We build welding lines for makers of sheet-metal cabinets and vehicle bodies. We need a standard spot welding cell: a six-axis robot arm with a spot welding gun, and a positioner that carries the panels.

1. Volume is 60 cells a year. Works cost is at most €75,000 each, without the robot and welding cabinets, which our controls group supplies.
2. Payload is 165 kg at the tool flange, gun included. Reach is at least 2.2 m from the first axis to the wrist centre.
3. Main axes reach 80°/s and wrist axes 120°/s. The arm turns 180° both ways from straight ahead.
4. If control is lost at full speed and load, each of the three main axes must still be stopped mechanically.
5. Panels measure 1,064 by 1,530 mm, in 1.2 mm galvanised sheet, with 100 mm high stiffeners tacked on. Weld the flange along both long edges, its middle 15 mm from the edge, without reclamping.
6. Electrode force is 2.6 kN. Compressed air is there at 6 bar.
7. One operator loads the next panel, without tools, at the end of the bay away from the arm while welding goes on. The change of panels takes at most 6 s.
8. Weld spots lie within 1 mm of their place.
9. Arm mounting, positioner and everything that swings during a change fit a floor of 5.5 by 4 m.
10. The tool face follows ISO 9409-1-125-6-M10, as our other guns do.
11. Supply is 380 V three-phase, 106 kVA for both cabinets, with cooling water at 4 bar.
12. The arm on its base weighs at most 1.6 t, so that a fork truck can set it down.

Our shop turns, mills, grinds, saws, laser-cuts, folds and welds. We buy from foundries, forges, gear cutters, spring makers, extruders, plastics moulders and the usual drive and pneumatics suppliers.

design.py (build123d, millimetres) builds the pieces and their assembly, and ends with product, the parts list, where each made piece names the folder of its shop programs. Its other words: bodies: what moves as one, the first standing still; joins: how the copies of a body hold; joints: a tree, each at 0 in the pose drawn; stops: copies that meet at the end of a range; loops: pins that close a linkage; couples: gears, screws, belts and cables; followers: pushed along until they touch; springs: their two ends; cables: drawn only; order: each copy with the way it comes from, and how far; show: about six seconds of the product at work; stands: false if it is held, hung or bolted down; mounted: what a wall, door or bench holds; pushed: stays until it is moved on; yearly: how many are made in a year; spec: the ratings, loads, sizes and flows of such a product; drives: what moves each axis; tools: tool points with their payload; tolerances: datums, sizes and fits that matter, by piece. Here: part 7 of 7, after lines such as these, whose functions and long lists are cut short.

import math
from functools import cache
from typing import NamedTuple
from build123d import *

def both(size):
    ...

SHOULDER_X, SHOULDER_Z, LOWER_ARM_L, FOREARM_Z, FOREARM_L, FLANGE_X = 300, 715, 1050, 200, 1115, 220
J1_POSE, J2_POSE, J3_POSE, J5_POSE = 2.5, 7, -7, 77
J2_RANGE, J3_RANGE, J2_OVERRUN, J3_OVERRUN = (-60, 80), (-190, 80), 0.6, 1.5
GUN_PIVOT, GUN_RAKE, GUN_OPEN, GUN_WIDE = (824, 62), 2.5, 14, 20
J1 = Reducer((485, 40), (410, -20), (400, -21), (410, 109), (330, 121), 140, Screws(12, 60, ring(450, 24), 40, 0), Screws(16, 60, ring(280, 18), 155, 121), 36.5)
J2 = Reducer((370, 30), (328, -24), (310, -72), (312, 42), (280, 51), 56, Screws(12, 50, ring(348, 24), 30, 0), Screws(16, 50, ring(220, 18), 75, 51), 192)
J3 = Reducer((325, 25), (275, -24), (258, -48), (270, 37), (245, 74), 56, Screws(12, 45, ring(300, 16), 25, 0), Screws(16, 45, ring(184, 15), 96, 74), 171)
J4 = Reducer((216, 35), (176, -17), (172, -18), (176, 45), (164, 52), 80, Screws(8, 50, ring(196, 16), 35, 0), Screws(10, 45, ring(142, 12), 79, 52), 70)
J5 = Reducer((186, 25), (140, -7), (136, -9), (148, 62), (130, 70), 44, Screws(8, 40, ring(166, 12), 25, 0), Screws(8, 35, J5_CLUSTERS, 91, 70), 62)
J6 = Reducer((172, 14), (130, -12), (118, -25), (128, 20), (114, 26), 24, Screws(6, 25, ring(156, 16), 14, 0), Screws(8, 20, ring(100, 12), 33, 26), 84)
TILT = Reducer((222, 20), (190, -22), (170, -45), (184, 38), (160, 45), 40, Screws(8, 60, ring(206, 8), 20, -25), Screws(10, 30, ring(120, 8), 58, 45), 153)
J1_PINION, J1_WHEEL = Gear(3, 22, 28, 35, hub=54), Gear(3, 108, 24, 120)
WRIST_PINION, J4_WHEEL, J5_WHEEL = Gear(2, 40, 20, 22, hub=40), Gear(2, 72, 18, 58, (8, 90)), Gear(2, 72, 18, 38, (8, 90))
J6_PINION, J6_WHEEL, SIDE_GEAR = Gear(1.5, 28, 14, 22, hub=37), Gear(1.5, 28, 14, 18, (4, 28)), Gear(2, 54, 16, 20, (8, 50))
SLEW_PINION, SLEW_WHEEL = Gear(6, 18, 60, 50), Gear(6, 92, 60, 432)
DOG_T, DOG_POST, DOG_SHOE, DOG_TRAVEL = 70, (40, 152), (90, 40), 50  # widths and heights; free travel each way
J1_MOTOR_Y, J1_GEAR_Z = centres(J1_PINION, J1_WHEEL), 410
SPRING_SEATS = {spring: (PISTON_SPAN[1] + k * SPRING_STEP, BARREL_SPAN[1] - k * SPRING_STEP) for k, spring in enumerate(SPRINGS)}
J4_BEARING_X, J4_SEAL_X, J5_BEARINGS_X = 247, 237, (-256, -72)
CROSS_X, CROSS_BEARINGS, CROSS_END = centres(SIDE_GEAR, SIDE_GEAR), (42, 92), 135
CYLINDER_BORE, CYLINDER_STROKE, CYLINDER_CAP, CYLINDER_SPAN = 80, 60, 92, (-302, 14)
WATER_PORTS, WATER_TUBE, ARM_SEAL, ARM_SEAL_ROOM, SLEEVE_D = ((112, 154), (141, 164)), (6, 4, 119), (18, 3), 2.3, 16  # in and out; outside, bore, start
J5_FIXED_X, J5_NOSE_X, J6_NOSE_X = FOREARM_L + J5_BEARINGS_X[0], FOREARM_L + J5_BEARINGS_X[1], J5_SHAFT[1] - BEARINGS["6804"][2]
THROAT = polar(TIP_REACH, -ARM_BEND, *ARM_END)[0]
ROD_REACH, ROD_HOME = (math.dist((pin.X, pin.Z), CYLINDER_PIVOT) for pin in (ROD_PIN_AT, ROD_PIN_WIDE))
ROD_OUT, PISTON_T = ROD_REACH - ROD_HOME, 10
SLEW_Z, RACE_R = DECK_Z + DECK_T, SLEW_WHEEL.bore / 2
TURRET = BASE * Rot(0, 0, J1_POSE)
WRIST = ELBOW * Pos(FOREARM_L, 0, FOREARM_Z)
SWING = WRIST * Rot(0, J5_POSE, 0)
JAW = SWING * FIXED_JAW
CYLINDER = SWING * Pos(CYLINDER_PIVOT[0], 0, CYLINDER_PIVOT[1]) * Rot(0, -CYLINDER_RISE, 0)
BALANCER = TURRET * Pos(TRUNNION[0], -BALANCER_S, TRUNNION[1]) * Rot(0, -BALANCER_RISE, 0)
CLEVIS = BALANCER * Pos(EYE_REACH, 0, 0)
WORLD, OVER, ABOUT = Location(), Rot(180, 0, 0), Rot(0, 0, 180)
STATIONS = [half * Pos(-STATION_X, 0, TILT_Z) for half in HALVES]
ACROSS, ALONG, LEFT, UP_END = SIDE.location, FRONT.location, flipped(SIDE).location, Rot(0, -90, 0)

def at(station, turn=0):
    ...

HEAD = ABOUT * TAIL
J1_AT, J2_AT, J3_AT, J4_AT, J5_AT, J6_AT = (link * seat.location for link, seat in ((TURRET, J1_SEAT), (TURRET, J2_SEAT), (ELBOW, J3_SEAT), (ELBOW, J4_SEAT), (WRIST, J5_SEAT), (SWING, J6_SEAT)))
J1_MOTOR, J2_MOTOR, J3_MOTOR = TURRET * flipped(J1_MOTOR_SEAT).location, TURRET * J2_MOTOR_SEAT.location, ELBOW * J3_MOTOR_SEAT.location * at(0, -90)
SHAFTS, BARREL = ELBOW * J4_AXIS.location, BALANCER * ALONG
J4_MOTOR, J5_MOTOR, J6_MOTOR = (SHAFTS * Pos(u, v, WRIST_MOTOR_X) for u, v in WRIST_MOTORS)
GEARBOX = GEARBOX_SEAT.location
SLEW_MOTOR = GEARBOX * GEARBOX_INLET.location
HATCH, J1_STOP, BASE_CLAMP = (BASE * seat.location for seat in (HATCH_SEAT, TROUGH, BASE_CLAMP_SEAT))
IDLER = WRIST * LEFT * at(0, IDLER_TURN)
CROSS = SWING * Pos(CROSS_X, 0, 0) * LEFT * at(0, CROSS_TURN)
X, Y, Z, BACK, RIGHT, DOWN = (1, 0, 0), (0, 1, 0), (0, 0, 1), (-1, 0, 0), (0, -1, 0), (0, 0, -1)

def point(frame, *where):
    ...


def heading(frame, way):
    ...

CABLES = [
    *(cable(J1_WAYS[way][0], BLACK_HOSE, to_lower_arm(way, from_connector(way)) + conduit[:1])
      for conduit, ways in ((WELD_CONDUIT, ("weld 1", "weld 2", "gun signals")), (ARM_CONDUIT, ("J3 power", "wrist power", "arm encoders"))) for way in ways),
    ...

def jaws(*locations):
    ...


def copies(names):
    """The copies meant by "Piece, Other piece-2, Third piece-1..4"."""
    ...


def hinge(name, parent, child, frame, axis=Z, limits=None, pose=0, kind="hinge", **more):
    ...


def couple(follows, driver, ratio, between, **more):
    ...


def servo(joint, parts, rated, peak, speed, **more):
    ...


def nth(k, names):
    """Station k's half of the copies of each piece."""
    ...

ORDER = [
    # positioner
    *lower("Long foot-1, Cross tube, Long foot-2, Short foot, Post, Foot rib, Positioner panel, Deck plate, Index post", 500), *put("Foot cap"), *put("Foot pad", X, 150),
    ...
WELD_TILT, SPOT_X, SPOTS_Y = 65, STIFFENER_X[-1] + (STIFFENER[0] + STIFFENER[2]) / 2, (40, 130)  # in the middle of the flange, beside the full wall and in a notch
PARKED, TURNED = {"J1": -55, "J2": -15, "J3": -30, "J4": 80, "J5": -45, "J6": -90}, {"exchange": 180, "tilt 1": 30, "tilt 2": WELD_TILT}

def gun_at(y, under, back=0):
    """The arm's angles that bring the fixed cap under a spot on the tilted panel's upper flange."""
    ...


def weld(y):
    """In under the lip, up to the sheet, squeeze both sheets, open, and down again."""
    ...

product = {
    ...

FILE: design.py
    # Ranges are each axis's own. The controller narrows them where links would meet, where a frame on edge would pass over the deck,
    # and where the gun's hoses would wind up round J4 and J6
    "joints": [
        hinge("J1", "floor", "turret", J1_AT, DOWN, (-180, 180), J1_POSE),
        hinge("J2", "turret", "lower arm", J2_AT, DOWN, J2_RANGE, J2_POSE),
        hinge("J3", "lower arm", "elbow", J3_AT, DOWN, J3_RANGE, J3_POSE),
        hinge("J4", "elbow", "wrist", J4_AT, Z, (-360, 360)),
        hinge("J5", "wrist", "swing", WRIST, Y, (-115, 115), J5_POSE),
        hinge("J6", "swing", "gun", J6_AT, Z, (-360, 360)),
        hinge("gun", "gun", "moving arm", JAW, Y, (-GUN_WIDE, 0), -GUN_OPEN),
        hinge("cylinder swing", "gun", "cylinder", CYLINDER, Y),
        hinge("cylinder stroke", "cylinder", "cylinder rod", CYLINDER, X, (0, CYLINDER_STROKE), ROD_OUT, "slide"),
        hinge("balancer swing", "turret", "balancer", BALANCER, Y),
        hinge("balancer stroke", "balancer", "pull rod", BALANCER, X, (-6, 262), kind="slide"),
        hinge("J1 dog", "floor", "J1 dog", J1_STOP, X, both(DOG_TRAVEL), kind="slide"),
        hinge("J1 centre gear", "turret", "J1 centre gear", TURRET * at(J1_GEAR_Z)),
        hinge("J1 rotor", "turret", "J1 rotor", J1_MOTOR, DOWN),
        hinge("J2 rotor", "turret", "J2 rotor", J2_MOTOR, DOWN),
        hinge("J3 rotor", "elbow", "J3 rotor", J3_MOTOR, DOWN),
        hinge("J4 shaft", "elbow", "J4 shaft", SHAFTS * at(J4_BEARING_X)),
        hinge("J4 rotor", "elbow", "J4 rotor", J4_MOTOR),
        hinge("J5 input", "wrist", "J5 input", J5_AT),
        hinge("J5 shaft", "wrist", "J5 shaft", WRIST * ALONG * at(J5_BEARINGS_X[1])),
        hinge("J5 rotor", "elbow", "J5 rotor", J5_MOTOR),
        hinge("J6 input", "swing", "J6 input", J6_AT),
        hinge("J6 cross shaft", "swing", "J6 cross shaft", CROSS * at(CROSS_BEARINGS[1])),
        hinge("J6 idler", "wrist", "J6 idler", IDLER * at(CROSS_BEARINGS[1])),
        hinge("J6 shaft", "wrist", "J6 shaft", SHAFTS * at(J6_NOSE_X)),
        hinge("J6 rotor", "elbow", "J6 rotor", J6_MOTOR),
        hinge("exchange", "floor", "beam", at(SLEW_Z), Z, (0, 180)),
        hinge("exchange pinion", "floor", "exchange pinion", GEARBOX),
        hinge("exchange rotor", "floor", "exchange rotor", SLEW_MOTOR),
        *(hinge(f"tilt {k}", "beam", f"frame {k}", station * HEAD, Z, (-180, 180)) for k, station in enumerate(STATIONS, 1)),
        *(hinge(f"tilt rotor {k}", "beam", f"tilt rotor {k}", station * HEAD) for k, station in enumerate(STATIONS, 1)),
    ],
    "loops": [
        {"between": ["pull rod", "lower arm"], "at": point(CLEVIS), "axis": heading(CLEVIS, Y)},
        {"between": ["cylinder rod", "moving arm"], "at": point(CYLINDER, ROD_REACH, 0, 0), "axis": heading(CYLINDER, Y)},
    ],
    "stops": [
        {"joint": "gun", "at": GUN_OPEN, "between": copies("Electrode cap")},
        {"joint": "gun", "at": GUN_OPEN - GUN_WIDE, "between": copies("Cylinder rod, Gun cylinder")},
        *({"joint": "exchange", "at": angle, "between": copies(f"Index dog-{k}, Index bolt-{k}")} for k, angle in ((1, 0), (2, 180))),
        *({"joint": "J1 dog", "at": end, "between": copies(f"J1 stop dog, J1 damper-{k}")} for k, end in ((1, DOG_TRAVEL), (2, -DOG_TRAVEL))),
    ],
    "followers": [{"joint": "J1 dog", "between": copies("J1 stop dog, J1 striker pin"), "pushed": True}],
    # The wrist's shafts are concentric: J4 also turns the J5 and J6 trains, and J5 the J6 train, and the controller turns those motors to match.
    "couples": [
        couple("J1 centre gear", "J1", -J1.ratio, "J1 centre gear, J1 reducer carrier", unit=True),
        couple("J1 rotor", "J1 centre gear", -J1_WHEEL.teeth / J1_PINION.teeth, "J1 pinion, J1 centre gear"),
        couple("J2 rotor", "J2", J2.ratio, "J2 input gear, J2 reducer carrier", unit=True),
        couple("J3 rotor", "J3", -J3.ratio, "J3 input gear, J3 reducer carrier", unit=True),
        couple("J4 shaft", "J4", -J4.ratio, "J4 input gear, J4 reducer carrier", unit=True),
        couple("J4 rotor", "J4 shaft", -J4_WHEEL.teeth / WRIST_PINION.teeth, "Wrist pinion-1, J4 wheel"),
        couple("J5 input", "J5", -J5.ratio, "J5 input gear, J5 reducer carrier", unit=True),
        couple("J5 shaft", "J5 input", 1, "J5 mitre gear"),
        couple("J5 rotor", "J5 shaft", -J5_WHEEL.teeth / WRIST_PINION.teeth, "Wrist pinion-2, J5 wheel"),
        couple("J6 input", "J6", J6.ratio, "J6 input gear, J6 reducer carrier", unit=True),
        couple("J6 cross shaft", "J6 input", -1, "J6 mitre gear-3..4"),
        couple("J6 idler", "J6 cross shaft", -1, "Side gear"),
        couple("J6 shaft", "J6 idler", 1, "J6 mitre gear-1..2"),
        couple("J6 rotor", "J6 shaft", -J6_WHEEL.teeth / J6_PINION.teeth, "J6 pinion, J6 wheel"),
        couple("exchange pinion", "exchange", -SLEW_WHEEL.teeth / SLEW_PINION.teeth, "Slew pinion, Slewing bearing gear ring"),
        couple("exchange rotor", "exchange pinion", 70, "Gearbox input, Gearbox output", unit=True),
        *(couple(f"tilt rotor {k}", f"tilt {k}", TILT.ratio, nth(k, "Tilt input gear, Tilt reducer carrier"), unit=True) for k in (1, 2)),
    ],
    # Rated torque is the lesser of the reducer's and of motor x ratio x efficiency. The balancer takes 2,600 N m off J2 at 25 degrees of lean, and 7,000 at 80.
    # With 165 kg in all, gun included, J3 holds 3,860 N m at most and J5 810. Beside its balancer J2 holds 4,240 at most leaning forward, and about 4,400 leaning right back.
    "drives": [
        servo("J1", "Main motor-1, Main rotor-1", 4000, 9800, 100),
        servo("J2", "Main motor-2, Main rotor-2", 4400, 11000, 90),
        servo("J3", "Elbow motor, Elbow rotor", 4100, 9000, 104),
        servo("J4", "Wrist motor-1, Wrist rotor-1", 1070, 2100, 144),
        servo("J5", "Wrist motor-2, Wrist rotor-2", 1000, 2100, 160, **{"with": "J4"}),
        servo("J6", "Small motor-1, Small rotor-1", 490, 1100, 215, **{"with": "J5"}),  # and with J4
        {"joint": "gun", "by": copies("Gun cylinder, Cylinder rod"), "rated": 1450, "peak": 1640, "speed": 40},  # 2.75 to 3.1 kN at the caps at 7.5 bar, after friction
        servo("exchange", "Wrist motor-3, Wrist rotor-3", 2800, 5600, 45),
        *(servo(f"tilt {k}", f"Small motor-{k + 1}, Small rotor-{k + 1}", 780, 1900, 70) for k in (1, 2)),
    ],
    "tools": [{"on": "Tool flange-1", "at": point(SWING, FLANGE_X, 0, 0), "payload_kg": 165}],
    # 51 N/mm together: 14.5 kN with the arm upright, 27.8 kN at full lean. There the preset and shot-peened wires bear 740 to 770 MPa of the 795 to 835 allowed,
    # and the springs, whose ends are ground, are 45 to 50 short of solid, as EN 13906-1 asks.
    "springs": [{"copy": copy, "from": ["pull rod", point(BALANCER, back, 0, 0)], "to": ["balancer", point(BALANCER, front, 0, 0)]}
                for copy, (back, front) in zip(copies("Outer spring, Middle spring, Inner spring"), SPRING_SEATS.values())],
    # Rails, all from the two cabinets (380 V three-phase, 31 kVA for the robot and 75 kVA for welding), which also hold the drives, the stop buttons and the two-channel stop relay that cuts the drives and drops the brakes:
    #   connector 1: welding inverter, 500 V, 1000 Hz, 150 A at 10 % duty (47 A thermal), on a two-pole 100 A double module, by two 35 mm2 cores and then the 42 conduit to the transformer;
    #       its leading earth contact, by a 16 mm2 core in the same conduit, to the transformer's case, the gun's frame and the fixed holder;
    #       a 30 mA type B residual-current relay in the inverter's cabinet trips its breaker;
    #       a 12-pole 10 A module for the 24 V 0.5 A cores of the gun valve, thermal switch and reed switch
    #   connector 2: drives 3 to 6, 400 V, 41, 26, 26 and 18 A peak (17 A lasting at most), on three 4-pole 40 A modules, and their 24 V 1 A brakes on a 12-pole module;
    #       in a second 42 conduit to the elbow, with a branch to each motor
    #   connector 3: drives 1 and 2, 400 V, 52 A peak, on three 2-pole 70 A modules, and their 24 V 1.3 A brakes on a 12-pole module, by the 14 cables
    #   connector 4: signals only, on four 12-pole modules: the six 5 V encoders (30 contacts, with their screens) by the 12 and the 7 cables, and the flow switch, 24 V
    #   battery board: 3.6 V, under 1 mA, to the six encoders while the cabinet is off; its cell is changed through its own hatch, with the drives off and the 5 V on
    #   connectors 5 and 6: the tilt drives, 400 V, 18 A peak, with brakes and encoders, through the slewing ring and along the beam
    #   connector 7: the exchange drive, 400 V, 26 A peak, with brake and encoder; the positioner's encoders have their cells in the cabinet
    #   earth: studs on base, turret, elbow, gun and deck, and a core to each motor's frame; breakers and fuses are in the cabinets
    "cables": CABLES,
    "order": ORDER,
    "tolerances": {"together": [["Bracket cheek", "Gun plate"], ["Base", "Top plate"], ["Base", "J1 stop foot"], ["Elbow housing", "Stop block"], ["J5 cover", "Swing housing"]]},
    "show": [
        {"move": PARKED, "seconds": 1.2},
        {"move": PARKED | TURNED, "seconds": 4},
        {"move": gun_at(SPOTS_Y[0], 30, 150) | TURNED, "seconds": 1.2},
        *(step for y in SPOTS_Y for step in weld(y)),
        {"move": gun_at(SPOTS_Y[-1], 30, 150) | TURNED, "seconds": 0.4},
    ],
    "stands": False,
    "mounted": copies("Floor plate, Foot pad"),
    "spec": {"grams": 2760000, "volts": 380, "watts": 106000, "mates": [["Tool flange-1", "PCD 125"]],
             "loads": [{"on": f"Electrode cap-{k}", "newtons": 2600, "way": heading(jaw, Z), "at": point(jaw, THROAT, 0, 0)} for k, (_, jaw) in enumerate(jaws(WORLD), 1)],
             "flows": [{"of": "water", "bar": 4, **{end: point(jaw, x, 0, z + 24) for end, (x, z) in zip(("in", "out"), WATER_PORTS)}} for _, jaw in jaws(WORLD)]},
}
